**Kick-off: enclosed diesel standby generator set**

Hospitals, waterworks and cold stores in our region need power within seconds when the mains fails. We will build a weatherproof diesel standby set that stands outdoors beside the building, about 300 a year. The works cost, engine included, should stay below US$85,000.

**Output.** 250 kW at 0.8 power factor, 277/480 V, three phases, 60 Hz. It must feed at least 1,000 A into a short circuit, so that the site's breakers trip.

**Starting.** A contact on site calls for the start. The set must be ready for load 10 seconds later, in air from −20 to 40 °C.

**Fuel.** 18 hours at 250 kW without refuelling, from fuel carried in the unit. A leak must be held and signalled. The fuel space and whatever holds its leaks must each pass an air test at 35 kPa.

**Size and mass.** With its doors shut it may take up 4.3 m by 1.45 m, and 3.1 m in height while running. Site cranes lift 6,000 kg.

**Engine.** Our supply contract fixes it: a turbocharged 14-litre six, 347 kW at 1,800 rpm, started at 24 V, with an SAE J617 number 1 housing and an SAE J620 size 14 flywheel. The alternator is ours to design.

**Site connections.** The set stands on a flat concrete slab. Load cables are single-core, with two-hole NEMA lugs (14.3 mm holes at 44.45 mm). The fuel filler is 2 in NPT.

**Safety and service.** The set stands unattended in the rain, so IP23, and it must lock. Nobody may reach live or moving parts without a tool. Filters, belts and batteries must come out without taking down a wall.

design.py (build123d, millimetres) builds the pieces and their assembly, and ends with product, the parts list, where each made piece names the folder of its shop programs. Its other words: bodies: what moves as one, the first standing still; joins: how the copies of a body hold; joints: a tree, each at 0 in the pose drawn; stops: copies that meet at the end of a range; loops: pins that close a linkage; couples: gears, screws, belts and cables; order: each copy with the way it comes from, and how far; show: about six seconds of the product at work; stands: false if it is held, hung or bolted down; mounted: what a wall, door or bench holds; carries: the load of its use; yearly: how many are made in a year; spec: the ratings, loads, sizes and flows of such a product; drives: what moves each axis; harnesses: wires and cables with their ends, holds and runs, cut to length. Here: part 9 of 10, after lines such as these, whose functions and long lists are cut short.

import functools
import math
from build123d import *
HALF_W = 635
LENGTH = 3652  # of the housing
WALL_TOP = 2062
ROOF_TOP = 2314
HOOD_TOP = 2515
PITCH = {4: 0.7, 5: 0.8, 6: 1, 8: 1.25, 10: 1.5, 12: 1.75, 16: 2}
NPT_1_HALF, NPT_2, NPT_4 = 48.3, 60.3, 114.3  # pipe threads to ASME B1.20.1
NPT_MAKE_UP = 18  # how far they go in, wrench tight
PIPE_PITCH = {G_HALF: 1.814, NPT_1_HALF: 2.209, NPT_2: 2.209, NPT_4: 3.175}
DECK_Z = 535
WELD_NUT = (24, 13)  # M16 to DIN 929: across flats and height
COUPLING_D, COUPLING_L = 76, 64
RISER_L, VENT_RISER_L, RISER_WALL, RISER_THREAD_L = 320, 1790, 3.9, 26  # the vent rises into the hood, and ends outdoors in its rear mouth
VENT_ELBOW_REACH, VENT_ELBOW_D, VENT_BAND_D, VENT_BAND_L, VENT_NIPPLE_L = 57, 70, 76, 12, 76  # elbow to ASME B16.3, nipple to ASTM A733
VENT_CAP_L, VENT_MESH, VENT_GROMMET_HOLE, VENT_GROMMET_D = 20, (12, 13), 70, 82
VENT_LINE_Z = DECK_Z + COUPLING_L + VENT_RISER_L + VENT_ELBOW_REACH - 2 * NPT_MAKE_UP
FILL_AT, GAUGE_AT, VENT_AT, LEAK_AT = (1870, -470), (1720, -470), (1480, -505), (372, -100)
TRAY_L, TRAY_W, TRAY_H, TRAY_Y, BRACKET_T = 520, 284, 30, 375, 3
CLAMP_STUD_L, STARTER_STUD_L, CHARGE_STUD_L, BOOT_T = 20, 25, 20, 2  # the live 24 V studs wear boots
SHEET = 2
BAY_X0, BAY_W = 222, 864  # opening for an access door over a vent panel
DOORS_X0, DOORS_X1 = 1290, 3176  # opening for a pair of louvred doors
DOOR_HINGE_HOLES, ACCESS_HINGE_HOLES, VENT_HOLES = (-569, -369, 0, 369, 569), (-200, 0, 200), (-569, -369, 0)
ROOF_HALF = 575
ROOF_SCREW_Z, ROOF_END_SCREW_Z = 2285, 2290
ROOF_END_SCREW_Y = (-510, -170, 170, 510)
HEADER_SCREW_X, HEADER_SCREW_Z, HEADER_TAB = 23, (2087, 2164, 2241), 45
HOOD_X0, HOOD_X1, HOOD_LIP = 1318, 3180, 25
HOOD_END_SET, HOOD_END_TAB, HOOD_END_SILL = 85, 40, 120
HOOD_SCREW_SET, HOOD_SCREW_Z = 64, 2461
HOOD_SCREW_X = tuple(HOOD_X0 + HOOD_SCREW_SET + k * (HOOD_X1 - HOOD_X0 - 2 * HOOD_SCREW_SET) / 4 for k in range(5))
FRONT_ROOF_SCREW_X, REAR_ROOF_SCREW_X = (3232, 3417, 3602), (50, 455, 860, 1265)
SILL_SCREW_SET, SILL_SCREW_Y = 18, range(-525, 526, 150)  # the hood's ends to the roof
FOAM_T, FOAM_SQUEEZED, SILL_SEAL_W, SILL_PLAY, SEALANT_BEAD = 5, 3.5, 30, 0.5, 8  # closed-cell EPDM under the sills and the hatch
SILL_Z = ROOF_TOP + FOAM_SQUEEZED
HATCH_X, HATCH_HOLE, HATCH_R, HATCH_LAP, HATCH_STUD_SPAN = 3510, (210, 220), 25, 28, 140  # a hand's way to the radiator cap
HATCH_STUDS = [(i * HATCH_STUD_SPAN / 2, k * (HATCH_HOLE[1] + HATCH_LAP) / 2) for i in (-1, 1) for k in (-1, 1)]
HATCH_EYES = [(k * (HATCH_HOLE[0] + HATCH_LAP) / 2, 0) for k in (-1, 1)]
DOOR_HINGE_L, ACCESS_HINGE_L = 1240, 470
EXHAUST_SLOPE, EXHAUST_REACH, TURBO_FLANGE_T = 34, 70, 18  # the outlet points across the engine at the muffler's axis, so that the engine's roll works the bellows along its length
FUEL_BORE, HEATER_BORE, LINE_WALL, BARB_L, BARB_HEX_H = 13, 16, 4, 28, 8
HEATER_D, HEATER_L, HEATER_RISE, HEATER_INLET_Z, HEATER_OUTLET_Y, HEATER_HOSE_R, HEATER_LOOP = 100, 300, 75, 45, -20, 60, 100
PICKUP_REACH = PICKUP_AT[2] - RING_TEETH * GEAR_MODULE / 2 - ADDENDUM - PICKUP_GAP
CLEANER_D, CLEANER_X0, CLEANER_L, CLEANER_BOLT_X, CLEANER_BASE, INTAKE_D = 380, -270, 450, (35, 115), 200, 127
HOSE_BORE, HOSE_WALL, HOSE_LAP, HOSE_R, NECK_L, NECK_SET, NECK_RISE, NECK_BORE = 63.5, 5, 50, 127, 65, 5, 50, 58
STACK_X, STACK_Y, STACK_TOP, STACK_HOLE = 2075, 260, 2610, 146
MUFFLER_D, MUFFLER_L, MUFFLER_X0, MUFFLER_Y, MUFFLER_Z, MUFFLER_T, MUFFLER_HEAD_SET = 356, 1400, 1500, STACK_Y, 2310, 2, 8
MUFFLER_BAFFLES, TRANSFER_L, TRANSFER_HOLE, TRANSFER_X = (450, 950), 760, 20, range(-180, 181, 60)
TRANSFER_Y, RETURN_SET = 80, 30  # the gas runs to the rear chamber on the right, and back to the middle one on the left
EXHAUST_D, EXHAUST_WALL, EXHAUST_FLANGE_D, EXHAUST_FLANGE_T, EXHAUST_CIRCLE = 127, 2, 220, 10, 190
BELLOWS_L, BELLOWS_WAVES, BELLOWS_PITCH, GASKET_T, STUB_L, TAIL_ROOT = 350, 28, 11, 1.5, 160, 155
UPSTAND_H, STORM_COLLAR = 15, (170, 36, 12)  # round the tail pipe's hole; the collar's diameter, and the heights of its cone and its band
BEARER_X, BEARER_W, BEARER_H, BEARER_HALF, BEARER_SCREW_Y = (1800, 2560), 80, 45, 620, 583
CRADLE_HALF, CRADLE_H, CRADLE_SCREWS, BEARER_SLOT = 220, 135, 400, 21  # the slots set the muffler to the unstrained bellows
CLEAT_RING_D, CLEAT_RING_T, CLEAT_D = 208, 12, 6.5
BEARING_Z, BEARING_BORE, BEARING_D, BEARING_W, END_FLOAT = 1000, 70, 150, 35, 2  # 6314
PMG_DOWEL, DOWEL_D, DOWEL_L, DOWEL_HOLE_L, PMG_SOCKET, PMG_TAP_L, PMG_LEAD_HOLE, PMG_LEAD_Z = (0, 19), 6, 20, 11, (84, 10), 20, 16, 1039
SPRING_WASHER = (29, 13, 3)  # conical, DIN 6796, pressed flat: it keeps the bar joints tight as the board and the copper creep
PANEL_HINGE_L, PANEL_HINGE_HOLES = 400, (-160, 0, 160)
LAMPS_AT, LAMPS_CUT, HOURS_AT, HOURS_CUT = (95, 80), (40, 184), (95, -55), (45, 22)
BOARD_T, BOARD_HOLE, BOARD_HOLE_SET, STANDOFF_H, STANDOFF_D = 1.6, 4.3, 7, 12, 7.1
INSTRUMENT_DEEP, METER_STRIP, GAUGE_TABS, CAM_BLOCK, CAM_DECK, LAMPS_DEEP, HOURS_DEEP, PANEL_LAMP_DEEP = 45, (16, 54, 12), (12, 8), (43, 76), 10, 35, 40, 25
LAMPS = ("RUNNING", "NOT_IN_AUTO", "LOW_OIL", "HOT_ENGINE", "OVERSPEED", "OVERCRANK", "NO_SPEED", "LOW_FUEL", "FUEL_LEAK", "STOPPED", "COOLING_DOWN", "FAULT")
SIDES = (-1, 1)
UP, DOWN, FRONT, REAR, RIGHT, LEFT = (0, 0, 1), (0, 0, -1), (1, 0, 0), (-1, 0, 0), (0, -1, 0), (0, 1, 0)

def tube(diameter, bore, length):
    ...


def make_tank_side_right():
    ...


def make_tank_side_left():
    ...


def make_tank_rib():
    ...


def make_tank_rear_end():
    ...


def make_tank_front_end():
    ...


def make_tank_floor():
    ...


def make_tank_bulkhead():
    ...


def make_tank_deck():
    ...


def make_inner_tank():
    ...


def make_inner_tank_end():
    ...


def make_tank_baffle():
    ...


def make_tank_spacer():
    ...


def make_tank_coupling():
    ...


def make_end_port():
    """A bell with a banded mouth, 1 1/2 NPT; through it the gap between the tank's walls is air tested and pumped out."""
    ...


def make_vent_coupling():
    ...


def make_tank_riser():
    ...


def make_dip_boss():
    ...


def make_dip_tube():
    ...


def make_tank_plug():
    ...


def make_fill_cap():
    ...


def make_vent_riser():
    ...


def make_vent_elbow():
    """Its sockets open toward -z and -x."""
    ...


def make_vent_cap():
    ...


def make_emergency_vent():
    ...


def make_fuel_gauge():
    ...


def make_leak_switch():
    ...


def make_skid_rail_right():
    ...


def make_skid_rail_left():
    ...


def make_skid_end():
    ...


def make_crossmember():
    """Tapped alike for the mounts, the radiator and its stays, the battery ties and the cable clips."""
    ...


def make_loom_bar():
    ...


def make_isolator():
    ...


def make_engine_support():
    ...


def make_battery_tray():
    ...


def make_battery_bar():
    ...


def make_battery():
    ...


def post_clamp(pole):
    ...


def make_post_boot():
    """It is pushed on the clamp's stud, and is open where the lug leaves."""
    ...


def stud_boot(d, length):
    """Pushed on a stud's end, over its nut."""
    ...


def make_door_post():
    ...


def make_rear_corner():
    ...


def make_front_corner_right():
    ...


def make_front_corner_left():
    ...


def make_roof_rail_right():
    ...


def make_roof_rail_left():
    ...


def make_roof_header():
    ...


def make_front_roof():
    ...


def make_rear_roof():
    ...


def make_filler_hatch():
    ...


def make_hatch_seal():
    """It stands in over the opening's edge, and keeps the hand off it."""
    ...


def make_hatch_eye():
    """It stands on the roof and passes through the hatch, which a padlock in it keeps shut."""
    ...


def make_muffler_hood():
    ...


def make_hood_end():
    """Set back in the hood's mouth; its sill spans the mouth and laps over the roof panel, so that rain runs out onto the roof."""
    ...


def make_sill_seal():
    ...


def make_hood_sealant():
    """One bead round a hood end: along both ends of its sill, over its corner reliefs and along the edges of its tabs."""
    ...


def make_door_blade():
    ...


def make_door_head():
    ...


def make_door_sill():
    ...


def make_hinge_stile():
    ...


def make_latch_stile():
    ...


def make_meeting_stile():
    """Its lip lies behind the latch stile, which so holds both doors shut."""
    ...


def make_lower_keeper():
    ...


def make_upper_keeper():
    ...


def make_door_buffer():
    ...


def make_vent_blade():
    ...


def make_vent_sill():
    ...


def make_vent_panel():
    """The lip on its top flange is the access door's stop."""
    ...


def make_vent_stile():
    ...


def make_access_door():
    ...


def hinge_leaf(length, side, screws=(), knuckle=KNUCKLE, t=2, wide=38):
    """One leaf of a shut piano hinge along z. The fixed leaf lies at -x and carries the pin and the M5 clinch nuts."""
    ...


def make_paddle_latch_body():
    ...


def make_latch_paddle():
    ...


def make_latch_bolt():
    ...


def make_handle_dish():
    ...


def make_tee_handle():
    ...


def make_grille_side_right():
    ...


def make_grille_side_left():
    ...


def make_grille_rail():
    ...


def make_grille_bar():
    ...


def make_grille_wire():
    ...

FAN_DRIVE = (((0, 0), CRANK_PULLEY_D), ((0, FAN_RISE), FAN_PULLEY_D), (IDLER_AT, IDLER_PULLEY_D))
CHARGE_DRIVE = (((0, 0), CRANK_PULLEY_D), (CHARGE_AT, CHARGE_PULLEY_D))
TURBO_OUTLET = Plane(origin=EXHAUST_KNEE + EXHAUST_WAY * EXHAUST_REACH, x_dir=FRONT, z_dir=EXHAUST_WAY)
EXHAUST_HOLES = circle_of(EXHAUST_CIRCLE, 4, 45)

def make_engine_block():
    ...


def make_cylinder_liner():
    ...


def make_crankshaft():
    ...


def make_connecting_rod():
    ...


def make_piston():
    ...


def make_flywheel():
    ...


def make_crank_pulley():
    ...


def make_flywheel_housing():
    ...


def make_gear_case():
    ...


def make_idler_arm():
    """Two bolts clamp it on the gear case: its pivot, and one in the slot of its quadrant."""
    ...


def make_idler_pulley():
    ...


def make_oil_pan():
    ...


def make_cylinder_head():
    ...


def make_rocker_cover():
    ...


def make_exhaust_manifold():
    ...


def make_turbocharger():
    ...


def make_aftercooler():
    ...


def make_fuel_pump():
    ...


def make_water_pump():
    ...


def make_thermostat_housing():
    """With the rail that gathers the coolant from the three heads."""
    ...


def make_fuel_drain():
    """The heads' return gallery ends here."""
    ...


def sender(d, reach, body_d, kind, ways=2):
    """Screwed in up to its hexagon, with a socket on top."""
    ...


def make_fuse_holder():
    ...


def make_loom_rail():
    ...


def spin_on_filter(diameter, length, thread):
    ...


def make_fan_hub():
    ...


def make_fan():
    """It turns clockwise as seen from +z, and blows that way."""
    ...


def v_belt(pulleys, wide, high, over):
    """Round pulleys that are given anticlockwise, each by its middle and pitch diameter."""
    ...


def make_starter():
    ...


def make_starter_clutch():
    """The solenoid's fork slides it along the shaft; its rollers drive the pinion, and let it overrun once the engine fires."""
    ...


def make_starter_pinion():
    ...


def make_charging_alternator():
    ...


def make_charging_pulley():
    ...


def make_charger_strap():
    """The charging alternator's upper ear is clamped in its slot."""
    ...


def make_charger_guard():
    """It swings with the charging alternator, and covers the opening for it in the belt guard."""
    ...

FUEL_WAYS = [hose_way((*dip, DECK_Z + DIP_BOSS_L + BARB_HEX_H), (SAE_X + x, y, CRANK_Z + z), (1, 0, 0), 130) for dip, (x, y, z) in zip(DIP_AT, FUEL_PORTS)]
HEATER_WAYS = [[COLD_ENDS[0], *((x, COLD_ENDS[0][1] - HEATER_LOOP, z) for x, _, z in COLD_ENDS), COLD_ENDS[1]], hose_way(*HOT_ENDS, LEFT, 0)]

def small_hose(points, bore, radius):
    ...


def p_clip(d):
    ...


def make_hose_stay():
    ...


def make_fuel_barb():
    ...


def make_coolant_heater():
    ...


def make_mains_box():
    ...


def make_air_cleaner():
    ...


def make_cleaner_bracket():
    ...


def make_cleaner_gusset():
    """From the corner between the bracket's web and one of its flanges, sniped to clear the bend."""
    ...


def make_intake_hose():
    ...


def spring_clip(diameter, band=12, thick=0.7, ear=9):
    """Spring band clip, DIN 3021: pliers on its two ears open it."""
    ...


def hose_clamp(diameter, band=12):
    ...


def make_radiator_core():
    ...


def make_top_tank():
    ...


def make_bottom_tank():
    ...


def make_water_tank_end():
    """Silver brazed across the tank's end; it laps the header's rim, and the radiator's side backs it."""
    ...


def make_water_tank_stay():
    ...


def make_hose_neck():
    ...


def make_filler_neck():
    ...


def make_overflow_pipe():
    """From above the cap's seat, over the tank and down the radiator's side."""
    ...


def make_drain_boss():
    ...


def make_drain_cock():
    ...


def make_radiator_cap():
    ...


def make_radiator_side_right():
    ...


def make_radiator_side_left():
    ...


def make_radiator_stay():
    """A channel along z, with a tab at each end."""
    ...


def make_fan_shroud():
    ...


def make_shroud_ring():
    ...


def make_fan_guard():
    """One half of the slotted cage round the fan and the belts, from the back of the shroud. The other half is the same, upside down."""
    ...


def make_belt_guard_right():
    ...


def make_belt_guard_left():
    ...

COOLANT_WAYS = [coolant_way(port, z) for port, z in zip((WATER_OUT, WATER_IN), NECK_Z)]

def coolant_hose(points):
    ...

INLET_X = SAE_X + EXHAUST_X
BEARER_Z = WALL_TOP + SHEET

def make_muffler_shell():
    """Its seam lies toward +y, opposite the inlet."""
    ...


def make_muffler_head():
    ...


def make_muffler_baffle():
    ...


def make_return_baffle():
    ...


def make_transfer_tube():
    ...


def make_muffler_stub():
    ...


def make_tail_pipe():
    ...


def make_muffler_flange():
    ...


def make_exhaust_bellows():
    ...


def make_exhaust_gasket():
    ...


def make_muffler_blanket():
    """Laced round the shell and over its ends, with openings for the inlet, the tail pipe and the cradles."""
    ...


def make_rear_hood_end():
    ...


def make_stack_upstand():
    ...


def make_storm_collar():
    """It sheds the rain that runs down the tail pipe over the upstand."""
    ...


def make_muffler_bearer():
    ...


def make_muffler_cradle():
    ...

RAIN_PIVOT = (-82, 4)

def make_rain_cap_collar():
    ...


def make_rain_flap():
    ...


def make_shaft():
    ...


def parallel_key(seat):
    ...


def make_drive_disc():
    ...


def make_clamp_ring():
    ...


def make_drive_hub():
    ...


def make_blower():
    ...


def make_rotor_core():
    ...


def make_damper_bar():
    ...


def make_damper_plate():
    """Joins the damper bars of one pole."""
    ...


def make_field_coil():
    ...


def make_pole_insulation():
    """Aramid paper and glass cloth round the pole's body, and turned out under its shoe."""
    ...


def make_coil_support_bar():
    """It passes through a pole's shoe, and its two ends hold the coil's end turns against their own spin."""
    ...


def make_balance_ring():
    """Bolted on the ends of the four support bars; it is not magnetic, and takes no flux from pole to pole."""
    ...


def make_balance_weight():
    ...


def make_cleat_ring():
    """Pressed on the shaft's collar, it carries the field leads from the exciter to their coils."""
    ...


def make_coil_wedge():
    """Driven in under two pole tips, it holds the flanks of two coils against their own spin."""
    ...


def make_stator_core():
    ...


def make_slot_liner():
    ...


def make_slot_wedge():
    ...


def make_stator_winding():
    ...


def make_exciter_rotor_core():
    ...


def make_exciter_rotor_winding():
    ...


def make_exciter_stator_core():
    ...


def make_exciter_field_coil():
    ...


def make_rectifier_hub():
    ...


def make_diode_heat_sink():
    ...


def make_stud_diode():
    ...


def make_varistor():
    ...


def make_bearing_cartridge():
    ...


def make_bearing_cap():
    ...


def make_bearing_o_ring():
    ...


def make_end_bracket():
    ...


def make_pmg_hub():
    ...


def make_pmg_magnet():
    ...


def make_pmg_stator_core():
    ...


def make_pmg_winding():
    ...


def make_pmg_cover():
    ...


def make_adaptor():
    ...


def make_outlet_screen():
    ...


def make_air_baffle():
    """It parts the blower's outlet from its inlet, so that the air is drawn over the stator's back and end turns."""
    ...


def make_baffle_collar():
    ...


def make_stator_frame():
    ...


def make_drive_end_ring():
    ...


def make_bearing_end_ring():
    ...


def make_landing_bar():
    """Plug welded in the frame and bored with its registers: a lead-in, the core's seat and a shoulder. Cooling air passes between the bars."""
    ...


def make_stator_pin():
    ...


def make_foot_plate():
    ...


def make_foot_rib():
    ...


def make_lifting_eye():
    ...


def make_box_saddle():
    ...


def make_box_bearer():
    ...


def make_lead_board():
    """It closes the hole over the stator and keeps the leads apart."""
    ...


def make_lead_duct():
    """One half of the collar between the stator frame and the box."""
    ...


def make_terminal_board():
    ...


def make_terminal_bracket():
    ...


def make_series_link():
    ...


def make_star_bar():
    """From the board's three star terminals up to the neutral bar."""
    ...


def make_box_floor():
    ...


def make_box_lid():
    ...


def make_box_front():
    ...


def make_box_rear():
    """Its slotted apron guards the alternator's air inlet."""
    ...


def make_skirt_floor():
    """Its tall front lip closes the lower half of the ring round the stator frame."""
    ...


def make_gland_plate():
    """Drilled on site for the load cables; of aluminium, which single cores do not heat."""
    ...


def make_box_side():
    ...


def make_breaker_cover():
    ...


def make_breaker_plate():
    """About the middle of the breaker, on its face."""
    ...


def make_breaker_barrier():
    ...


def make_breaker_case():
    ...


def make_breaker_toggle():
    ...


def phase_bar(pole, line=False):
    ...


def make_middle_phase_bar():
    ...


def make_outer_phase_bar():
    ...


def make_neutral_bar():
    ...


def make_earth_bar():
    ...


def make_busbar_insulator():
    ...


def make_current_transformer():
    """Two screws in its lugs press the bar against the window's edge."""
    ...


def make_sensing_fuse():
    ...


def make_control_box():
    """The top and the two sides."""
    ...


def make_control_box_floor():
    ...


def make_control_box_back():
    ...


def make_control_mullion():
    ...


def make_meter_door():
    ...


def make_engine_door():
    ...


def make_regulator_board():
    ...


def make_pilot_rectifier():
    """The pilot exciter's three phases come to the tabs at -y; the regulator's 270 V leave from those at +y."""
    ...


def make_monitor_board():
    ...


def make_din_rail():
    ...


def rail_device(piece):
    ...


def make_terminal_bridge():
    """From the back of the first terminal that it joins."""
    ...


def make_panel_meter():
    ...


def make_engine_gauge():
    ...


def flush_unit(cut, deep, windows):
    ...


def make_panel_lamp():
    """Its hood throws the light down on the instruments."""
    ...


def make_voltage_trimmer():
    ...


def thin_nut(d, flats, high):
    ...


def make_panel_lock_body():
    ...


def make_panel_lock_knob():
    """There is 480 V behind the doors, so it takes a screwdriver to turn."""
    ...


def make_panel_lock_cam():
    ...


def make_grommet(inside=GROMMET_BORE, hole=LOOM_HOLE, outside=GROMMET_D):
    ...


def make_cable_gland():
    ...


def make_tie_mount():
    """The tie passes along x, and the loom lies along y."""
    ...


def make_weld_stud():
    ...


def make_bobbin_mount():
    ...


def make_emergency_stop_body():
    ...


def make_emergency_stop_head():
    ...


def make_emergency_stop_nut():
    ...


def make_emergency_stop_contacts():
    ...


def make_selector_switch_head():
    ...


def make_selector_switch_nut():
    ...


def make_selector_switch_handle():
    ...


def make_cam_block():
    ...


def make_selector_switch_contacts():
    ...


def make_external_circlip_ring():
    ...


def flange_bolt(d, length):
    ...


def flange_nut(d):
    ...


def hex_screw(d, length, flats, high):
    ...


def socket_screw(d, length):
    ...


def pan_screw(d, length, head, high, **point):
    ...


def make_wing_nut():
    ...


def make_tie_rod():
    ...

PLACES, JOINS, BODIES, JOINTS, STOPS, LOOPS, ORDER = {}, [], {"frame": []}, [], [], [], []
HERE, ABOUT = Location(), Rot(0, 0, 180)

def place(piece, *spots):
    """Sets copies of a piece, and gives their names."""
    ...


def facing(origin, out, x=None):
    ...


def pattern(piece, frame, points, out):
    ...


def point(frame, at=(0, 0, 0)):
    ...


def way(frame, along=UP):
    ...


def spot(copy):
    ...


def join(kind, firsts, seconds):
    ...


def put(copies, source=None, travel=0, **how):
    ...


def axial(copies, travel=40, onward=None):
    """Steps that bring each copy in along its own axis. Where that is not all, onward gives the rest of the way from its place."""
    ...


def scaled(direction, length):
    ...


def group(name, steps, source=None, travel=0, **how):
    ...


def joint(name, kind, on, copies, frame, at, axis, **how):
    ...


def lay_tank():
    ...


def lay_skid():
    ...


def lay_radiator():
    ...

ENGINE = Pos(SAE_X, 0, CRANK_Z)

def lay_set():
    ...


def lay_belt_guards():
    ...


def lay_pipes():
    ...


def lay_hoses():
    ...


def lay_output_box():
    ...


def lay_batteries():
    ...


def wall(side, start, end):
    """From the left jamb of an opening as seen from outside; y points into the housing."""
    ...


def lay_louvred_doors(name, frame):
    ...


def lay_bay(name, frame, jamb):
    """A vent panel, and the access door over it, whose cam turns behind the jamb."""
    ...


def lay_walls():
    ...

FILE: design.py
def lay_exhaust():
    bearers = place("Muffler bearer", *[Pos(x, 0, BEARER_Z) for x in BEARER_X])
    screws = pattern("Box screw", HERE, [(x, side * BEARER_SCREW_Y, BEARER_Z + BRACKET_T) for x in BEARER_X for side in SIDES], UP)
    outlet = ENGINE * TURBO_OUTLET.location * Pos(0, 0, GASKET_T)
    bellows, gaskets = place("Exhaust bellows", outlet), place("Exhaust gasket", *[outlet * Pos(0, 0, z) for z in (-GASKET_T, BELLOWS_L)])
    axis = lambda piece, places: pattern(piece, HERE, [(MUFFLER_X0 + x - BRACKET_T / 2, MUFFLER_Y, MUFFLER_Z) for x in places], FRONT)
    shell, transfer = place("Muffler shell", Pos(MUFFLER_X0, MUFFLER_Y, MUFFLER_Z) * Rot(EXHAUST_SLOPE, 0, 0)), place("Transfer tube", Pos(MUFFLER_X0 + MUFFLER_L / 2, MUFFLER_Y - TRANSFER_Y, MUFFLER_Z))
    heads, baffles = axis("Muffler head", (MUFFLER_HEAD_SET, MUFFLER_L - MUFFLER_HEAD_SET)), axis("Return baffle", MUFFLER_BAFFLES[:1]) + axis("Muffler baffle", MUFFLER_BAFFLES[1:])
    stubs = place("Muffler stub", outlet * Pos(0, 0, BELLOWS_L + GASKET_T + BRACKET_T), facing((MUFFLER_X0 + MUFFLER_BAFFLES[0] + RETURN_SET, MUFFLER_Y + TRANSFER_Y, MUFFLER_Z), REAR))
    tail, flange = place("Tail pipe", Pos(STACK_X, STACK_Y, MUFFLER_Z + TAIL_ROOT)), place("Muffler flange", outlet * Pos(0, 0, BELLOWS_L + GASKET_T))
    cradles = place("Muffler cradle", *[Pos(x, MUFFLER_Y, BEARER_Z + BRACKET_T) for x in BEARER_X])
    join("weld", heads + baffles + stubs[:1] + tail + cradles, shell)
    join("weld", baffles, transfer)
    join("weld", baffles[:1], stubs[1:])
    join("weld", flange, stubs[:1])
    blanket = place("Muffler blanket", Pos(MUFFLER_X0, MUFFLER_Y, MUFFLER_Z))
    join("tie", blanket, shell)
    muffler = [put(shell), *group("muffler core", [put(transfer), put(baffles[:1], REAR, 150), put(baffles[1:], FRONT, 150), put(stubs[1:], REAR, 60)], FRONT, 1100), put(stubs[:1], way(outlet, DOWN), 150), put(tail, UP, 60),
               put(heads[:1], REAR, 30), put(heads[1:], FRONT, 30), put(flange, way(outlet, DOWN), 30), put(cradles, DOWN, 150), put(blanket, in_place="tied")]
    feet = [(x, MUFFLER_Y + k * CRADLE_SCREWS / 2) for x in BEARER_X for k in SIDES]
    clear = lambda at: ((60 if at.X > INLET_X else -60, 0, 0), scaled(RIGHT, 150), scaled(UP, 700))
    ORDER.extend([*[put([bearer], UP, 300, turn={"at": point(spot(bearer)), "axis": UP, "angle": -32}) for bearer in bearers], *axial(screws), *[put([piece], UP, 400) for piece in (gaskets[0], *bellows, gaskets[1])],
                  *axial(pattern("Exhaust bolt", outlet, [(*p, EXHAUST_FLANGE_T) for p in EXHAUST_HOLES], UP), 40, clear), *group("muffler", muffler, UP, 300),
                  *axial(pattern("Exhaust bolt", outlet, [(*p, BELLOWS_L - EXHAUST_FLANGE_T) for p in EXHAUST_HOLES], DOWN), 70, clear),
                  *axial(pattern("Bolt M8x16", HERE, [(*p, BEARER_Z + 2 * BRACKET_T) for p in feet], UP), 20, lambda at: (scaled(REAR, 15), scaled(UP, 40), (0, 40 if at.Y > MUFFLER_Y else -40, 0))),
                  *axial(pattern("Nut M8", HERE, [(*p, BEARER_Z) for p in feet], DOWN), 20, lambda at: (scaled(RIGHT, 700),))])


def lay_vent_riser():
    riser = place("Vent riser", Pos(*VENT_AT, DECK_Z + COUPLING_L - NPT_MAKE_UP))  # the line's threads are made up with PTFE pipe sealant
    ORDER.extend([*axial(riser), *axial(place("Vent elbow", Pos(*VENT_AT, VENT_LINE_Z)))])


def lay_vent_outlet():
    """Screwed in from outside; the hood's overhang keeps the rain off it."""
    at = lambda piece, x: axial(pattern(piece, HERE, [(x, VENT_AT[1], VENT_LINE_Z)], REAR), 60)
    inner_end = VENT_AT[0] - VENT_ELBOW_REACH + NPT_MAKE_UP
    ORDER.extend([*at("Vent grommet", HOOD_X0 + HOOD_END_SET - SHEET), *at("Vent nipple", inner_end), *at("Vent cap", inner_end - VENT_NIPPLE_L)])


def lay_roof():
    headers = place("Roof header", Pos(LENGTH, 0, WALL_TOP), Pos(0, 0, WALL_TOP) * ABOUT)
    both_sides = lambda half, places: [s for side in SIDES for s in pattern("Panel screw", HERE, [(x, side * half, z) for x, z in places], (0, side, 0))]
    corners = both_sides(HALF_W, [(x, z) for x in (HEADER_SCREW_X, LENGTH - HEADER_SCREW_X) for z in HEADER_SCREW_Z])
    hood, upstand = place("Muffler hood", Pos(0, 0, HOOD_TOP)), place("Stack upstand", Pos(STACK_X, STACK_Y, HOOD_TOP))
    join("weld", upstand, hood)
    ends = place("Hood end", Pos(HOOD_X1 - HOOD_END_SET, 0, SILL_Z)) + place("Rear hood end", Pos(HOOD_X0 + HOOD_END_SET, 0, SILL_Z) * ABOUT)
    beads = place("Hood sealant", *map(spot, ends))
    hooding = [put(hood), put(upstand, UP, 20), put(ends, DOWN, 260), *axial(both_sides(ROOF_HALF, [(HOOD_SCREW_X[k], HOOD_SCREW_Z) for k in (0, -1)])), put(beads, in_place="poured")]
    front, rear = place("Front roof", Pos(LENGTH, 0, ROOF_TOP)), place("Rear roof", Pos(0, 0, ROOF_TOP) * ABOUT)
    screws = both_sides(ROOF_HALF, [(x, ROOF_SCREW_Z) for x in REAR_ROOF_SCREW_X + HOOD_SCREW_X + FRONT_ROOF_SCREW_X])
    seals = []
    for panel, length, end, bead in zip((front, rear), (LENGTH - HOOD_X1, HOOD_X0), ends, beads):
        seals += place("Sill seal", spot(panel[0]) * Pos(SILL_SCREW_SET - length, 0, 0))
        join("glue", seals[-1:], panel)  # self-adhesive
        join("glue", [bead], hood + [end])
        screws += pattern("Panel screw", spot(panel[0]), [(SHEET, y, ROOF_END_SCREW_Z - ROOF_TOP) for y in ROOF_END_SCREW_Y], FRONT)
        screws += pattern("Sealing screw", spot(seals[-1]), [(0, y, FOAM_SQUEEZED + SHEET) for y in SILL_SCREW_Y], UP)
    opening = Pos(HATCH_X, 0, ROOF_TOP)
    studs, gasket, hatch = pattern("Hatch stud", opening, [(*p, 0) for p in HATCH_STUDS], UP), place("Hatch seal", opening), place("Filler hatch", opening * Pos(0, 0, FOAM_SQUEEZED))
    nuts = pattern("Wing nut", spot(hatch[0]), [(*p, SHEET) for p in HATCH_STUDS], UP)
    eyes = pattern("Hatch eye", opening, [(*p, 0) for p in HATCH_EYES], UP)
    join("weld", studs + eyes, front)
    join("glue", gasket, front)  # self-adhesive
    mouth = Pos(STACK_X, STACK_Y, STACK_TOP) * ABOUT
    collar, flap = place("Rain cap collar", mouth), place("Rain flap", mouth)
    skirt = place("Storm collar", Pos(STACK_X, STACK_Y, HOOD_TOP + UPSTAND_H - SHEET))
    join("clamp", collar + skirt, ["Tail pipe-1"])
    joint("rain flap", "hinge", "frame", flap, mouth, (RAIN_PIVOT[0], 0, RAIN_PIVOT[1]), RIGHT, range=[0, 70], holds_by="load")
    STOPS.append({"joint": "rain flap", "at": 0, "between": flap + ["Tail pipe-1"]})
    ORDER.extend([put(headers[:1], FRONT, 60), put(headers[1:], REAR, 60), *axial(corners), *group("front roof", [put(front), *axial(studs + eyes), put(gasket, UP, 30)], UP, 300), put(rear, UP, 300), put(seals, UP, 30),
                  *group("hood", hooding, UP, 350), *axial(screws), put(hatch, UP, 30), *axial(nuts), put(skirt, UP, 100), put(collar + flap, UP, 50)])


lay_tank()
lay_skid()
lay_batteries()
lay_radiator()
lay_set()
lay_pipes()
lay_hoses()
lay_output_box()
lay_walls()
lay_belt_guards()
lay_exhaust()
for SIDE, NAME, JAMB in zip(SIDES, ("right", "left"), ("Rear corner-1", "Door post-2")):
    lay_bay(NAME, wall(SIDE, BAY_X0, BAY_X0 + BAY_W), JAMB)
    lay_louvred_doors(NAME, wall(SIDE, DOORS_X0, DOORS_X1))
lay_bay("rear", Pos(0, BAY_W / 2, 0) * Rot(0, 0, -90), "Rear corner-2")
lay_vent_riser()
lay_roof()
lay_vent_outlet()


def copies(piece, name):
    return [at * piece for at in PLACES[name]]


if __name__ == "__main__":
    assembly = Compound(children=[
        *copies(make_tank_side_right(), "Tank side right"),  # Tank side right
        *copies(make_tank_side_left(), "Tank side left"),  # Tank side left
        *copies(make_tank_rib(), "Tank rib"),  # Tank rib
        *copies(make_tank_floor(), "Tank floor"),  # Tank floor
        *copies(make_tank_bulkhead(), "Tank bulkhead"),  # Tank bulkhead
        *copies(make_tank_front_end(), "Tank front end"),  # Tank front end
        *copies(make_tank_rear_end(), "Tank rear end"),  # Tank rear end
        *copies(make_tank_deck(), "Tank deck"),  # Tank deck
        *copies(make_inner_tank(), "Inner tank"),  # Inner tank
        *copies(make_inner_tank_end(), "Inner tank end"),  # Inner tank end
        *copies(make_tank_baffle(), "Tank baffle"),  # Tank baffle
        *copies(make_tank_spacer(), "Tank spacer"),  # Tank spacer
        *copies(make_tank_coupling(), "Tank coupling"),  # Tank coupling

        *copies(make_end_port(), "End port"),  # End port
        *copies(make_vent_coupling(), "Vent coupling"),  # Vent coupling
        *copies(make_tank_riser(), "Tank riser"),  # Tank riser
        *copies(make_vent_riser(), "Vent riser"),  # Vent riser
        *copies(make_vent_elbow(), "Vent elbow"),  # Vent elbow
        *copies(tube(NPT_2, NPT_2 - 2 * RISER_WALL, VENT_NIPPLE_L), "Vent nipple"),  # Vent nipple
        *copies(make_grommet(NPT_2, VENT_GROMMET_HOLE, VENT_GROMMET_D), "Vent grommet"),  # Vent grommet
        *copies(make_dip_boss(), "Dip boss"),  # Dip boss
        *copies(make_dip_tube(), "Dip tube"),  # Dip tube
        *copies(make_tank_plug(), "Tank plug"),  # Tank plug
        *copies(make_fill_cap(), "Fill cap"),  # Fill cap
        *copies(make_vent_cap(), "Vent cap"),  # Vent cap
        *copies(make_emergency_vent(), "Emergency vent"),  # Emergency vent
        *copies(make_fuel_gauge(), "Fuel gauge"),  # Fuel gauge
        *copies(make_leak_switch(), "Leak switch"),  # Leak switch
        *copies(make_skid_rail_right(), "Skid rail right"),  # Skid rail right
        *copies(make_skid_rail_left(), "Skid rail left"),  # Skid rail left
        *copies(make_skid_end(), "Skid end"),  # Skid end
        *copies(make_crossmember(), "Crossmember"),  # Crossmember
        *copies(make_loom_bar(), "Loom bar"),  # Loom bar
        *copies(make_engine_support(), "Engine support"),  # Engine support
        *copies(make_battery_tray(), "Battery tray"),  # Battery tray
        *copies(make_battery_bar(), "Battery bar"),  # Battery bar
        *copies(make_isolator(), "Isolator"),  # Isolator
        *copies(make_battery(), "Battery"),  # Battery
        *copies(post_clamp("plus"), "Plus clamp"),  # Plus clamp
        *copies(post_clamp("minus"), "Minus clamp"),  # Minus clamp
        *copies(make_post_boot(), "Post boot"),  # Post boot
        *copies(stud_boot(12, STARTER_STUD_L), "Starter boot"),  # Starter boot
        *copies(stud_boot(8, CHARGE_STUD_L), "Charger boot"),  # Charger boot
        *copies(make_tie_rod(), "Tie rod"),  # Tie rod
        *copies(make_door_post(), "Door post"),  # Door post
        *copies(make_rear_corner(), "Rear corner"),  # Rear corner
        *copies(make_front_corner_right(), "Front corner right"),  # Front corner right
        *copies(make_front_corner_left(), "Front corner left"),  # Front corner left
        *copies(make_roof_rail_right(), "Roof rail right"),  # Roof rail right
        *copies(make_roof_rail_left(), "Roof rail left"),  # Roof rail left
        *copies(make_roof_header(), "Roof header"),  # Roof header
        *copies(make_front_roof(), "Front roof"),  # Front roof
        *copies(make_rear_roof(), "Rear roof"),  # Rear roof
        *copies(make_filler_hatch(), "Filler hatch"),  # Filler hatch
        *copies(make_hatch_seal(), "Hatch seal"),  # Hatch seal
        *copies(make_hatch_eye(), "Hatch eye"),  # Hatch eye
        *copies(make_weld_stud(), "Hatch stud"),  # Hatch stud
        *copies(make_wing_nut(), "Wing nut"),  # Wing nut
        *copies(make_muffler_hood(), "Muffler hood"),  # Muffler hood
        *copies(make_hood_end(), "Hood end"),  # Hood end
        *copies(make_rear_hood_end(), "Rear hood end"),  # Rear hood end
        *copies(make_sill_seal(), "Sill seal"),  # Sill seal
        *copies(make_hood_sealant(), "Hood sealant"),  # Hood sealant
        *copies(make_stack_upstand(), "Stack upstand"),  # Stack upstand
        *copies(make_door_blade(), "Door blade"),  # Door blade
        *copies(make_door_head(), "Door head"),  # Door head
        *copies(make_door_sill(), "Door sill"),  # Door sill
        *copies(make_latch_stile(), "Latch stile"),  # Latch stile
        *copies(make_meeting_stile(), "Meeting stile"),  # Meeting stile
        *copies(make_vent_blade(), "Vent blade"),  # Vent blade
        *copies(make_vent_sill(), "Vent sill"),  # Vent sill
        *copies(make_vent_panel(), "Vent panel"),  # Vent panel
        *copies(make_vent_stile(), "Vent stile"),  # Vent stile
        *copies(make_access_door(), "Access door"),  # Access door
        *copies(make_grille_side_right(), "Grille side right"),  # Grille side right
        *copies(make_grille_side_left(), "Grille side left"),  # Grille side left
        *copies(make_grille_rail(), "Grille rail"),  # Grille rail
        *copies(make_hinge_stile(), "Hinge stile"),  # Hinge stile
        *copies(make_upper_keeper(), "Upper keeper"),  # Upper keeper
        *copies(make_lower_keeper(), "Lower keeper"),  # Lower keeper
        *copies(make_grille_bar(), "Grille bar"),  # Grille bar
        *copies(make_grille_wire(), "Grille wire"),  # Grille wire
        *copies(make_door_buffer(), "Door buffer"),  # Door buffer
        *copies(hinge_leaf(DOOR_HINGE_L, -1, DOOR_HINGE_HOLES), "Door hinge fixed leaf"),  # Door hinge fixed leaf
        *copies(hinge_leaf(DOOR_HINGE_L, 1), "Door hinge moving leaf"),  # Door hinge moving leaf
        *copies(hinge_leaf(ACCESS_HINGE_L, -1, ACCESS_HINGE_HOLES), "Access hinge fixed leaf"),  # Access hinge fixed leaf
        *copies(hinge_leaf(ACCESS_HINGE_L, 1), "Access hinge moving leaf"),  # Access hinge moving leaf
        *copies(hinge_leaf(PANEL_HINGE_L, -1, PANEL_HINGE_HOLES), "Panel hinge fixed leaf"),  # Panel hinge fixed leaf
        *copies(hinge_leaf(PANEL_HINGE_L, 1), "Panel hinge moving leaf"),  # Panel hinge moving leaf
        *copies(make_paddle_latch_body(), "Paddle latch body"),  # Paddle latch body
        *copies(make_latch_paddle(), "Latch paddle"),  # Latch paddle
        *copies(make_latch_bolt(), "Latch bolt"),  # Latch bolt
        *copies(make_handle_dish(), "Handle dish"),  # Handle dish
        *copies(make_tee_handle(), "Tee handle"),  # Tee handle
        *copies(make_engine_block(), "Engine block"),  # Engine block
        *copies(make_cylinder_liner(), "Cylinder liner"),  # Cylinder liner
        *copies(make_cylinder_head(), "Cylinder head"),  # Cylinder head
        *copies(make_rocker_cover(), "Rocker cover"),  # Rocker cover
        *copies(make_crankshaft(), "Crankshaft"),  # Crankshaft
        *copies(make_connecting_rod(), "Connecting rod"),  # Connecting rod
        *copies(make_piston(), "Piston"),  # Piston
        *copies(make_flywheel(), "Flywheel"),  # Flywheel
        *copies(make_crank_pulley(), "Crank pulley"),  # Crank pulley
        *copies(make_flywheel_housing(), "Flywheel housing"),  # Flywheel housing
        *copies(make_gear_case(), "Gear case"),  # Gear case
        *copies(make_oil_pan(), "Oil pan"),  # Oil pan
        *copies(make_exhaust_manifold(), "Exhaust manifold"),  # Exhaust manifold
        *copies(make_turbocharger(), "Turbocharger"),  # Turbocharger
        *copies(make_aftercooler(), "Aftercooler"),  # Aftercooler
        *copies(make_fuel_pump(), "Fuel pump"),  # Fuel pump
        *copies(make_fuel_drain(), "Fuel drain"),  # Fuel drain
        *copies(make_water_pump(), "Water pump"),  # Water pump
        *copies(make_thermostat_housing(), "Thermostat housing"),  # Thermostat housing
        *copies(make_fan_hub(), "Fan hub"),  # Fan hub
        *copies(make_idler_arm(), "Idler arm"),  # Idler arm
        *copies(make_idler_pulley(), "Idler pulley"),  # Idler pulley
        *copies(sender(14, 12, 44, "oil"), "Oil pressure sender"),  # Oil pressure sender
        *copies(sender(14, 30, 16, "heat"), "Coolant sender"),  # Coolant sender
        *copies(sender(14, 12, 16, "heat"), "Oil temperature sender"),  # Oil temperature sender
        *copies(sender(16, PICKUP_REACH, 15, "speed", 6), "Speed pickup"),  # Speed pickup
        *copies(make_fuse_holder(), "Fuse holder"),  # Fuse holder
        *copies(make_loom_rail(), "Loom rail"),  # Loom rail
        *copies(make_fuel_barb(), "Fuel barb"),  # Fuel barb
        *copies(small_hose(FUEL_WAYS[0], FUEL_BORE, 120), "Fuel supply hose"),  # Fuel supply hose
        *copies(small_hose(FUEL_WAYS[1], FUEL_BORE, 120), "Fuel return hose"),  # Fuel return hose
        *copies(spring_clip(FUEL_BORE + 2 * LINE_WALL), "Fuel hose clip"),  # Fuel hose clip
        *copies(make_hose_stay(), "Hose stay"),  # Hose stay
        *copies(p_clip(20), "P-clip 20"),  # P-clip 20
        *copies(p_clip(6), "P-clip 6"),  # P-clip 6
        *copies(p_clip(8), "P-clip 8"),  # P-clip 8
        *copies(p_clip(10), "P-clip 10"),  # P-clip 10
        *copies(p_clip(12), "P-clip 12"),  # P-clip 12
        *copies(p_clip(15), "P-clip 15"),  # P-clip 15
        *copies(make_coolant_heater(), "Coolant heater"),  # Coolant heater
        *copies(make_mains_box(), "Mains box"),  # Mains box
        *copies(small_hose(HEATER_WAYS[0], HEATER_BORE, HEATER_HOSE_R), "Heater hose"),  # Heater hose
        *copies(small_hose(HEATER_WAYS[1], HEATER_BORE, HEATER_HOSE_R), "Heater outlet hose"),  # Heater outlet hose
        *copies(spring_clip(HEATER_BORE + 2 * LINE_WALL), "Heater hose clip"),  # Heater hose clip
        *copies(spin_on_filter(118, 260, 38), "Oil filter"),  # Oil filter
        *copies(spin_on_filter(94, 175, 25), "Fuel filter"),  # Fuel filter
        *copies(make_starter(), "Starter"),  # Starter
        *copies(make_starter_clutch(), "Starter clutch"),  # Starter clutch
        *copies(make_starter_pinion(), "Starter pinion"),  # Starter pinion
        *copies(make_charging_alternator(), "Charging alternator"),  # Charging alternator
        *copies(make_charging_pulley(), "Charging pulley"),  # Charging pulley
        *copies(make_charger_strap(), "Charger strap"),  # Charger strap
        *copies(make_charger_guard(), "Charger guard"),  # Charger guard
        *copies(make_fan(), "Fan"),  # Fan
        *copies(v_belt(FAN_DRIVE, 17, 11, 4.2), "Fan belt"),  # Fan belt
        *copies(v_belt(CHARGE_DRIVE, 13, 8, 3.3), "Charging belt"),  # Charging belt
        *copies(make_air_cleaner(), "Air cleaner"),  # Air cleaner
        *copies(make_cleaner_bracket(), "Cleaner bracket"),  # Cleaner bracket
        *copies(make_cleaner_gusset(), "Cleaner gusset"),  # Cleaner gusset
        *copies(make_intake_hose(), "Intake hose"),  # Intake hose
        *copies(hose_clamp(INTAKE_D + 2 * HOSE_WALL), "Intake clamp"),  # Intake clamp
        *copies(make_radiator_core(), "Radiator core"),  # Radiator core
        *copies(make_top_tank(), "Top tank"),  # Top tank
        *copies(make_bottom_tank(), "Bottom tank"),  # Bottom tank
        *copies(make_water_tank_end(), "Water tank end"),  # Water tank end
        *copies(make_water_tank_stay(), "Water tank stay"),  # Water tank stay
        *copies(make_hose_neck(), "Hose neck"),  # Hose neck
        *copies(make_filler_neck(), "Filler neck"),  # Filler neck
        *copies(make_overflow_pipe(), "Overflow pipe"),  # Overflow pipe
        *copies(make_drain_boss(), "Drain boss"),  # Drain boss
        *copies(make_radiator_cap(), "Radiator cap"),  # Radiator cap
        *copies(make_drain_cock(), "Drain cock"),  # Drain cock
        *copies(make_radiator_side_right(), "Radiator side right"),  # Radiator side right
        *copies(make_radiator_side_left(), "Radiator side left"),  # Radiator side left
        *copies(make_radiator_stay(), "Radiator stay"),  # Radiator stay
        *copies(make_fan_shroud(), "Fan shroud"),  # Fan shroud
        *copies(make_shroud_ring(), "Shroud ring"),  # Shroud ring
        *copies(make_fan_guard(), "Fan guard"),  # Fan guard
        *copies(make_belt_guard_right(), "Belt guard right"),  # Belt guard right
        *copies(make_belt_guard_left(), "Belt guard left"),  # Belt guard left
        *copies(coolant_hose(COOLANT_WAYS[0]), "Upper coolant hose"),  # Upper coolant hose
        *copies(coolant_hose(COOLANT_WAYS[1]), "Lower coolant hose"),  # Lower coolant hose
        *copies(hose_clamp(HOSE_BORE + 2 * HOSE_WALL), "Coolant clamp"),  # Coolant clamp
        *copies(make_exhaust_bellows(), "Exhaust bellows"),  # Exhaust bellows
        *copies(make_exhaust_gasket(), "Exhaust gasket"),  # Exhaust gasket
        *copies(make_muffler_shell(), "Muffler shell"),  # Muffler shell
        *copies(make_muffler_head(), "Muffler head"),  # Muffler head
        *copies(make_muffler_baffle(), "Muffler baffle"),  # Muffler baffle
        *copies(make_return_baffle(), "Return baffle"),  # Return baffle
        *copies(make_transfer_tube(), "Transfer tube"),  # Transfer tube
        *copies(make_muffler_stub(), "Muffler stub"),  # Muffler stub
        *copies(make_tail_pipe(), "Tail pipe"),  # Tail pipe
        *copies(make_muffler_flange(), "Muffler flange"),  # Muffler flange
        *copies(make_muffler_cradle(), "Muffler cradle"),  # Muffler cradle
        *copies(make_muffler_bearer(), "Muffler bearer"),  # Muffler bearer
        *copies(make_muffler_blanket(), "Muffler blanket"),  # Muffler blanket
        *copies(make_storm_collar(), "Storm collar"),  # Storm collar
        *copies(make_rain_cap_collar(), "Rain cap collar"),  # Rain cap collar
        *copies(make_rain_flap(), "Rain flap"),  # Rain flap
        *copies(make_stator_frame(), "Stator frame"),  # Stator frame
        *copies(make_drive_end_ring(), "Drive end ring"),  # Drive end ring
        *copies(make_bearing_end_ring(), "Bearing end ring"),  # Bearing end ring
        *copies(make_landing_bar(), "Landing bar"),  # Landing bar
        *copies(make_stator_pin(), "Stator pin"),  # Stator pin
        *copies(make_foot_plate(), "Foot plate"),  # Foot plate
        *copies(make_foot_rib(), "Foot rib"),  # Foot rib
        *copies(make_lifting_eye(), "Lifting eye"),  # Lifting eye
        *copies(make_box_saddle(), "Box saddle"),  # Box saddle
        *copies(make_box_bearer(), "Box bearer"),  # Box bearer
        *copies(make_lead_duct(), "Lead duct"),  # Lead duct
        *copies(make_adaptor(), "Adaptor"),  # Adaptor
        *copies(make_end_bracket(), "End bracket"),  # End bracket
        *copies(make_outlet_screen(), "Outlet screen"),  # Outlet screen
        *copies(make_air_baffle(), "Air baffle"),  # Air baffle
        *copies(make_baffle_collar(), "Baffle collar"),  # Baffle collar
        *copies(make_pmg_cover(), "PMG cover"),  # PMG cover
        *copies(make_stator_core(), "Stator core"),  # Stator core
        *copies(make_exciter_stator_core(), "Exciter stator core"),  # Exciter stator core
        *copies(make_exciter_rotor_core(), "Exciter rotor core"),  # Exciter rotor core
        *copies(make_pmg_stator_core(), "PMG stator core"),  # PMG stator core
        *copies(make_rotor_core(), "Rotor core"),  # Rotor core
        *copies(make_stator_winding(), "Stator winding"),  # Stator winding
        *copies(make_slot_liner(), "Slot liner"),  # Slot liner
        *copies(make_slot_wedge(), "Slot wedge"),  # Slot wedge
        *copies(make_field_coil(), "Field coil"),  # Field coil
        *copies(make_field_coil(), "Reverse field coil"),  # Reverse field coil
        *copies(make_pole_insulation(), "Pole insulation"),  # Pole insulation
        *copies(make_coil_support_bar(), "Coil support bar"),  # Coil support bar
        *copies(make_balance_ring(), "Balance ring"),  # Balance ring
        *copies(make_balance_weight(), "Balance weight"),  # Balance weight
        *copies(make_cleat_ring(), "Cleat ring"),  # Cleat ring
        *copies(p_clip(CLEAT_D), "Lead cleat"),  # Lead cleat
        *copies(make_coil_wedge(), "Coil wedge"),  # Coil wedge
        *copies(make_exciter_field_coil(), "Exciter field coil"),  # Exciter field coil
        *copies(make_exciter_field_coil(), "Reverse exciter coil"),  # Reverse exciter coil
        *copies(make_exciter_rotor_winding(), "Exciter rotor winding"),  # Exciter rotor winding
        *copies(make_pmg_winding(), "PMG winding"),  # PMG winding
        *copies(make_damper_bar(), "Damper bar"),  # Damper bar
        *copies(make_damper_plate(), "Damper plate"),  # Damper plate
        *copies(make_shaft(), "Shaft"),  # Shaft
        *copies(make_drive_hub(), "Drive hub"),  # Drive hub
        *copies(make_drive_disc(), "Drive disc"),  # Drive disc
        *copies(make_clamp_ring(), "Clamp ring"),  # Clamp ring
        *copies(make_pmg_hub(), "PMG hub"),  # PMG hub
        *copies(make_blower(), "Blower"),  # Blower
        *copies(make_bearing_cartridge(), "Bearing cartridge"),  # Bearing cartridge
        *copies(make_bearing_cap(), "Bearing cap"),  # Bearing cap
        *copies(make_rectifier_hub(), "Rectifier hub"),  # Rectifier hub
        *copies(make_diode_heat_sink(), "Diode heat sink"),  # Diode heat sink
        *copies(make_pmg_magnet(), "PMG magnet"),  # PMG magnet
        *copies(parallel_key("hub"), "Hub key"),  # Hub key
        *copies(parallel_key("core"), "Core key"),  # Core key
        *copies(parallel_key("exciter"), "Exciter key"),  # Exciter key
        *copies(tube(95.6, BEARING_BORE, BEARING_W), "Bearing inner ring"),  # Bearing inner ring
        *copies(tube(BEARING_D, 96.2, BEARING_W), "Bearing outer ring"),  # Bearing outer ring
        *copies(make_bearing_o_ring(), "Bearing O-ring"),  # Bearing O-ring
        *copies(make_external_circlip_ring(), "Circlip"),  # Circlip
        *copies(tube(DOWEL_D, 0, DOWEL_L), "Dowel"),  # Dowel
        *copies(make_stud_diode(), "Forward diode"),  # Forward diode
        *copies(make_stud_diode(), "Reverse diode"),  # Reverse diode
        *copies(make_varistor(), "Varistor"),  # Varistor
        *copies(make_box_floor(), "Box floor"),  # Box floor
        *copies(make_breaker_plate(), "Breaker plate"),  # Breaker plate
        *copies(make_box_lid(), "Box lid"),  # Box lid
        *copies(make_box_front(), "Box front"),  # Box front
        *copies(make_box_rear(), "Box rear"),  # Box rear
        *copies(make_skirt_floor(), "Skirt floor"),  # Skirt floor
        *copies(make_gland_plate(), "Gland plate"),  # Gland plate
        *copies(make_box_side(), "Box side"),  # Box side
        *copies(make_breaker_cover(), "Breaker cover"),  # Breaker cover
        *copies(make_control_box(), "Control box"),  # Control box
        *copies(make_control_box_floor(), "Control box floor"),  # Control box floor
        *copies(make_control_box_back(), "Control box back"),  # Control box back
        *copies(make_control_mullion(), "Control mullion"),  # Control mullion
        *copies(make_meter_door(), "Meter door"),  # Meter door
        *copies(make_engine_door(), "Engine door"),  # Engine door
        *copies(make_breaker_barrier(), "Breaker barrier"),  # Breaker barrier
        *copies(make_lead_board(), "Lead board"),  # Lead board
        *copies(make_terminal_board(), "Terminal board"),  # Terminal board
        *copies(make_terminal_bracket(), "Terminal bracket"),  # Terminal bracket
        *copies(make_series_link(), "Series link"),  # Series link
        *copies(make_star_bar(), "Star bar"),  # Star bar
        *copies(make_breaker_case(), "Breaker case"),  # Breaker case
        *copies(make_breaker_toggle(), "Breaker toggle"),  # Breaker toggle
        *copies(make_middle_phase_bar(), "Middle phase bar"),  # Middle phase bar
        *copies(make_outer_phase_bar(), "Outer phase bar"),  # Outer phase bar
        *copies(phase_bar(-1, line=True), "Rear line bar"),  # Rear line bar
        *copies(phase_bar(0, line=True), "Middle line bar"),  # Middle line bar
        *copies(phase_bar(1, line=True), "Front line bar"),  # Front line bar
        *copies(make_neutral_bar(), "Neutral bar"),  # Neutral bar
        *copies(make_earth_bar(), "Earth bar"),  # Earth bar
        *copies(make_busbar_insulator(), "Busbar insulator"),  # Busbar insulator
        *copies(make_current_transformer(), "Current transformer"),  # Current transformer
        *copies(make_bobbin_mount(), "Bobbin mount"),  # Bobbin mount
        *copies(make_regulator_board(), "Regulator board"),  # Regulator board
        *copies(make_pilot_rectifier(), "Pilot rectifier"),  # Pilot rectifier
        *copies(make_monitor_board(), "Monitor board"),  # Monitor board
        *copies(tube(STANDOFF_D, 4, STANDOFF_H), "Standoff"),  # Standoff
        *copies(make_din_rail(), "DIN rail"),  # DIN rail
        *copies(rail_device("Rail terminal"), "Rail terminal"),  # Rail terminal
        *copies(rail_device("Earth terminal"), "Earth terminal"),  # Earth terminal
        *copies(make_terminal_bridge(), "Terminal bridge"),  # Terminal bridge
        *copies(rail_device("End stop"), "End stop"),  # End stop
        *copies(rail_device("Field breaker"), "Field breaker"),  # Field breaker
        *copies(make_sensing_fuse(), "Sensing fuse"),  # Sensing fuse
        *copies(rail_device("Interface relay"), "Interface relay"),  # Interface relay
        *copies(make_grommet(), "Grommet"),  # Grommet
        *copies(make_cable_gland(), "Cable gland"),  # Cable gland
        *copies(thin_nut(16, 22, 5), "Gland nut"),  # Gland nut
        *copies(make_tie_mount(), "Tie mount"),  # Tie mount
        *copies(make_weld_stud(), "Earth stud"),  # Earth stud
        *copies(make_panel_meter(), "Panel meter"),  # Panel meter
        *copies(make_engine_gauge(), "Engine gauge"),  # Engine gauge
        *copies(tube(62, 52, 10), "Gauge nut"),  # Gauge nut
        *copies(flush_unit(LAMPS_CUT, LAMPS_DEEP, len(LAMPS)), "Annunciator"),  # Annunciator
        *copies(flush_unit(HOURS_CUT, HOURS_DEEP, 1), "Hour meter"),  # Hour meter
        *copies(make_panel_lamp(), "Panel lamp"),  # Panel lamp
        *copies(make_voltage_trimmer(), "Voltage trimmer"),  # Voltage trimmer
        *copies(thin_nut(10, 16, 5), "Trimmer nut"),  # Trimmer nut
        *copies(make_panel_lock_body(), "Panel lock body"),  # Panel lock body
        *copies(thin_nut(19, 22, 3), "Panel lock nut"),  # Panel lock nut
        *copies(make_panel_lock_knob(), "Panel lock knob"),  # Panel lock knob
        *copies(make_panel_lock_cam(), "Panel lock cam"),  # Panel lock cam
        *copies(make_selector_switch_head(), "Run switch head"),  # Run switch head
        *copies(make_selector_switch_handle(), "Run switch handle"),  # Run switch handle
        *copies(make_selector_switch_nut(), "Run switch nut"),  # Run switch nut
        *copies(make_selector_switch_contacts(), "Run switch contacts"),  # Run switch contacts
        *copies(make_selector_switch_head(), "Reset switch head"),  # Reset switch head
        *copies(make_selector_switch_handle(), "Reset switch handle"),  # Reset switch handle
        *copies(make_selector_switch_nut(), "Reset switch nut"),  # Reset switch nut
        *copies(make_selector_switch_contacts(), "Reset switch contacts"),  # Reset switch contacts
        *copies(make_selector_switch_head(), "Phase selector head"),  # Phase selector head
        *copies(make_selector_switch_handle(), "Phase selector handle"),  # Phase selector handle
        *copies(make_selector_switch_nut(), "Phase selector nut"),  # Phase selector nut
        *copies(make_cam_block(), "Phase selector contacts"),  # Phase selector contacts
        *copies(make_emergency_stop_body(), "Stop button body"),  # Stop button body
        *copies(make_emergency_stop_head(), "Stop button head"),  # Stop button head
        *copies(make_emergency_stop_nut(), "Stop button nut"),  # Stop button nut
        *copies(make_emergency_stop_contacts(), "Stop button contacts"),  # Stop button contacts
        *copies(flange_bolt(6, 12), "Bolt M6x12"),  # Bolt M6x12
        *copies(flange_bolt(6, 20), "Bolt M6x20"),  # Bolt M6x20
        *copies(flange_bolt(8, 16), "Bolt M8x16"),  # Bolt M8x16
        *copies(flange_bolt(8, 20), "Bolt M8x20"),  # Bolt M8x20
        *copies(flange_bolt(8, 25), "Bolt M8x25"),  # Bolt M8x25
        *copies(flange_bolt(10, 20), "Bolt M10x20"),  # Bolt M10x20
        *copies(flange_bolt(10, 25), "Bolt M10x25"),  # Bolt M10x25
        *copies(flange_bolt(10, 30), "Bolt M10x30"),  # Bolt M10x30
        *copies(flange_bolt(10, 40), "Bolt M10x40"),  # Bolt M10x40
        *copies(flange_bolt(10, 60), "Bolt M10x60"),  # Bolt M10x60
        *copies(flange_bolt(12, 30), "Bolt M12x30"),  # Bolt M12x30
        *copies(flange_bolt(12, 40), "Bolt M12x40"),  # Bolt M12x40
        *copies(flange_bolt(12, 50), "Bolt M12x50"),  # Bolt M12x50
        *copies(flange_bolt(16, 40), "Bolt M16x40"),  # Bolt M16x40
        *copies(flange_bolt(16, 25), "Skid bolt"),  # Skid bolt
        *copies(flange_bolt(10, 25), "Exhaust bolt"),  # Exhaust bolt
        *copies(flange_nut(5), "Nut M5"),  # Nut M5
        *copies(flange_nut(8), "Nut M8"),  # Nut M8
        *copies(flange_nut(10), "Nut M10"),  # Nut M10
        *copies(flange_nut(12), "Nut M12"),  # Nut M12
        *copies(tube(*SPRING_WASHER), "Spring washer"),  # Spring washer
        *copies(thin_nut(12, 18, 10.8), "Lug nut"),  # Lug nut
        *copies(thin_nut(16, *WELD_NUT), "Weld nut"),  # Weld nut
        *copies(flange_bolt(8, 16), "Panel screw"),  # Panel screw
        *copies(flange_bolt(8, 16), "Sealing screw"),  # Sealing screw
        *copies(flange_bolt(8, 16), "Box screw"),  # Box screw
        *copies(pan_screw(4.8, 9.5, 9.1, 4, tip=1.9, point=3.84), "Small screw"),  # Small screw
        *copies(pan_screw(4.8, 19, 9.1, 4, tip=1.9, point=3.84), "Rectifier screw"),  # Rectifier screw
        *copies(pan_screw(4, 8, 8, 3.1), "Screw M4x8"),  # Screw M4x8
        *copies(pan_screw(4, 20, 8, 3.1), "Screw M4x20"),  # Screw M4x20
        *copies(pan_screw(5, 8, 9.5, 3.7), "Screw M5x8"),  # Screw M5x8
        *copies(pan_screw(5, 12, 9.5, 3.7), "Screw M5x12"),  # Screw M5x12
        *copies(hex_screw(5, 8, 8, 3.5), "Hex screw M5x8"),  # Hex screw M5x8
        *copies(socket_screw(5, 120), "Cap screw M5x120"),  # Cap screw M5x120
        *copies(socket_screw(6, 45), "Cap screw M6x45"),  # Cap screw M6x45
        *copies(socket_screw(8, 80), "Cap screw M8x80"),  # Cap screw M8x80
    ])

GREEN, PLATE, THIN = "#1fa08e paint", "mild steel S235", "steel DC01"
DIESEL = "diesel engine, 6 cylinders, 14 L, turbocharged and aftercooled, 347 kW at 1800 rpm, SAE 1/14, with 24 V governor"
BREAKER = "moulded-case breaker 3-pole 630 A frame, 500 A trip, 50 kA, with 24 V shunt trip"
SELECTOR = "panel selector switch 22 mm, 3 positions, maintained, 2 NO"
RESET_SELECTOR = "panel selector switch 22 mm, 3 positions, spring return from the left, 2 NO"
PHASE_SELECTOR = "voltmeter and ammeter cam switch 22 mm, 3 positions, 690 V 12 A, shorting the idle current transformers"
STOP_BUTTON = "emergency stop button 22 mm, 40 mm head, twist release, 2 NC"


def made(material, finish, **more):
    return {"material": material, "finish": finish, **more}


def bought(name, material, finish, grams, **more):
    return {"bought": name, "material": material, "finish": finish, "grams": grams, **more}


def thread(male, d, start, end, at=(0, 0), axis="Z", pitch=None):
    ends = [{"X": [w, *at], "Y": [at[0], w, at[1]], "Z": [*at, w]}[axis] for w in (start, end)]
    return {"male": male, "d": d, "pitch": pitch or (PITCH | PIPE_PITCH)[d], "from": ends[0], "to": ends[1]}


def tapped(d, start, end, places, axis="Z"):
    return [thread(False, d, start, end, at, axis) for at in places]


def both_ends(length):
    return [thread(True, NPT_2, 0, RISER_THREAD_L), thread(True, NPT_2, length, length - RISER_THREAD_L)]
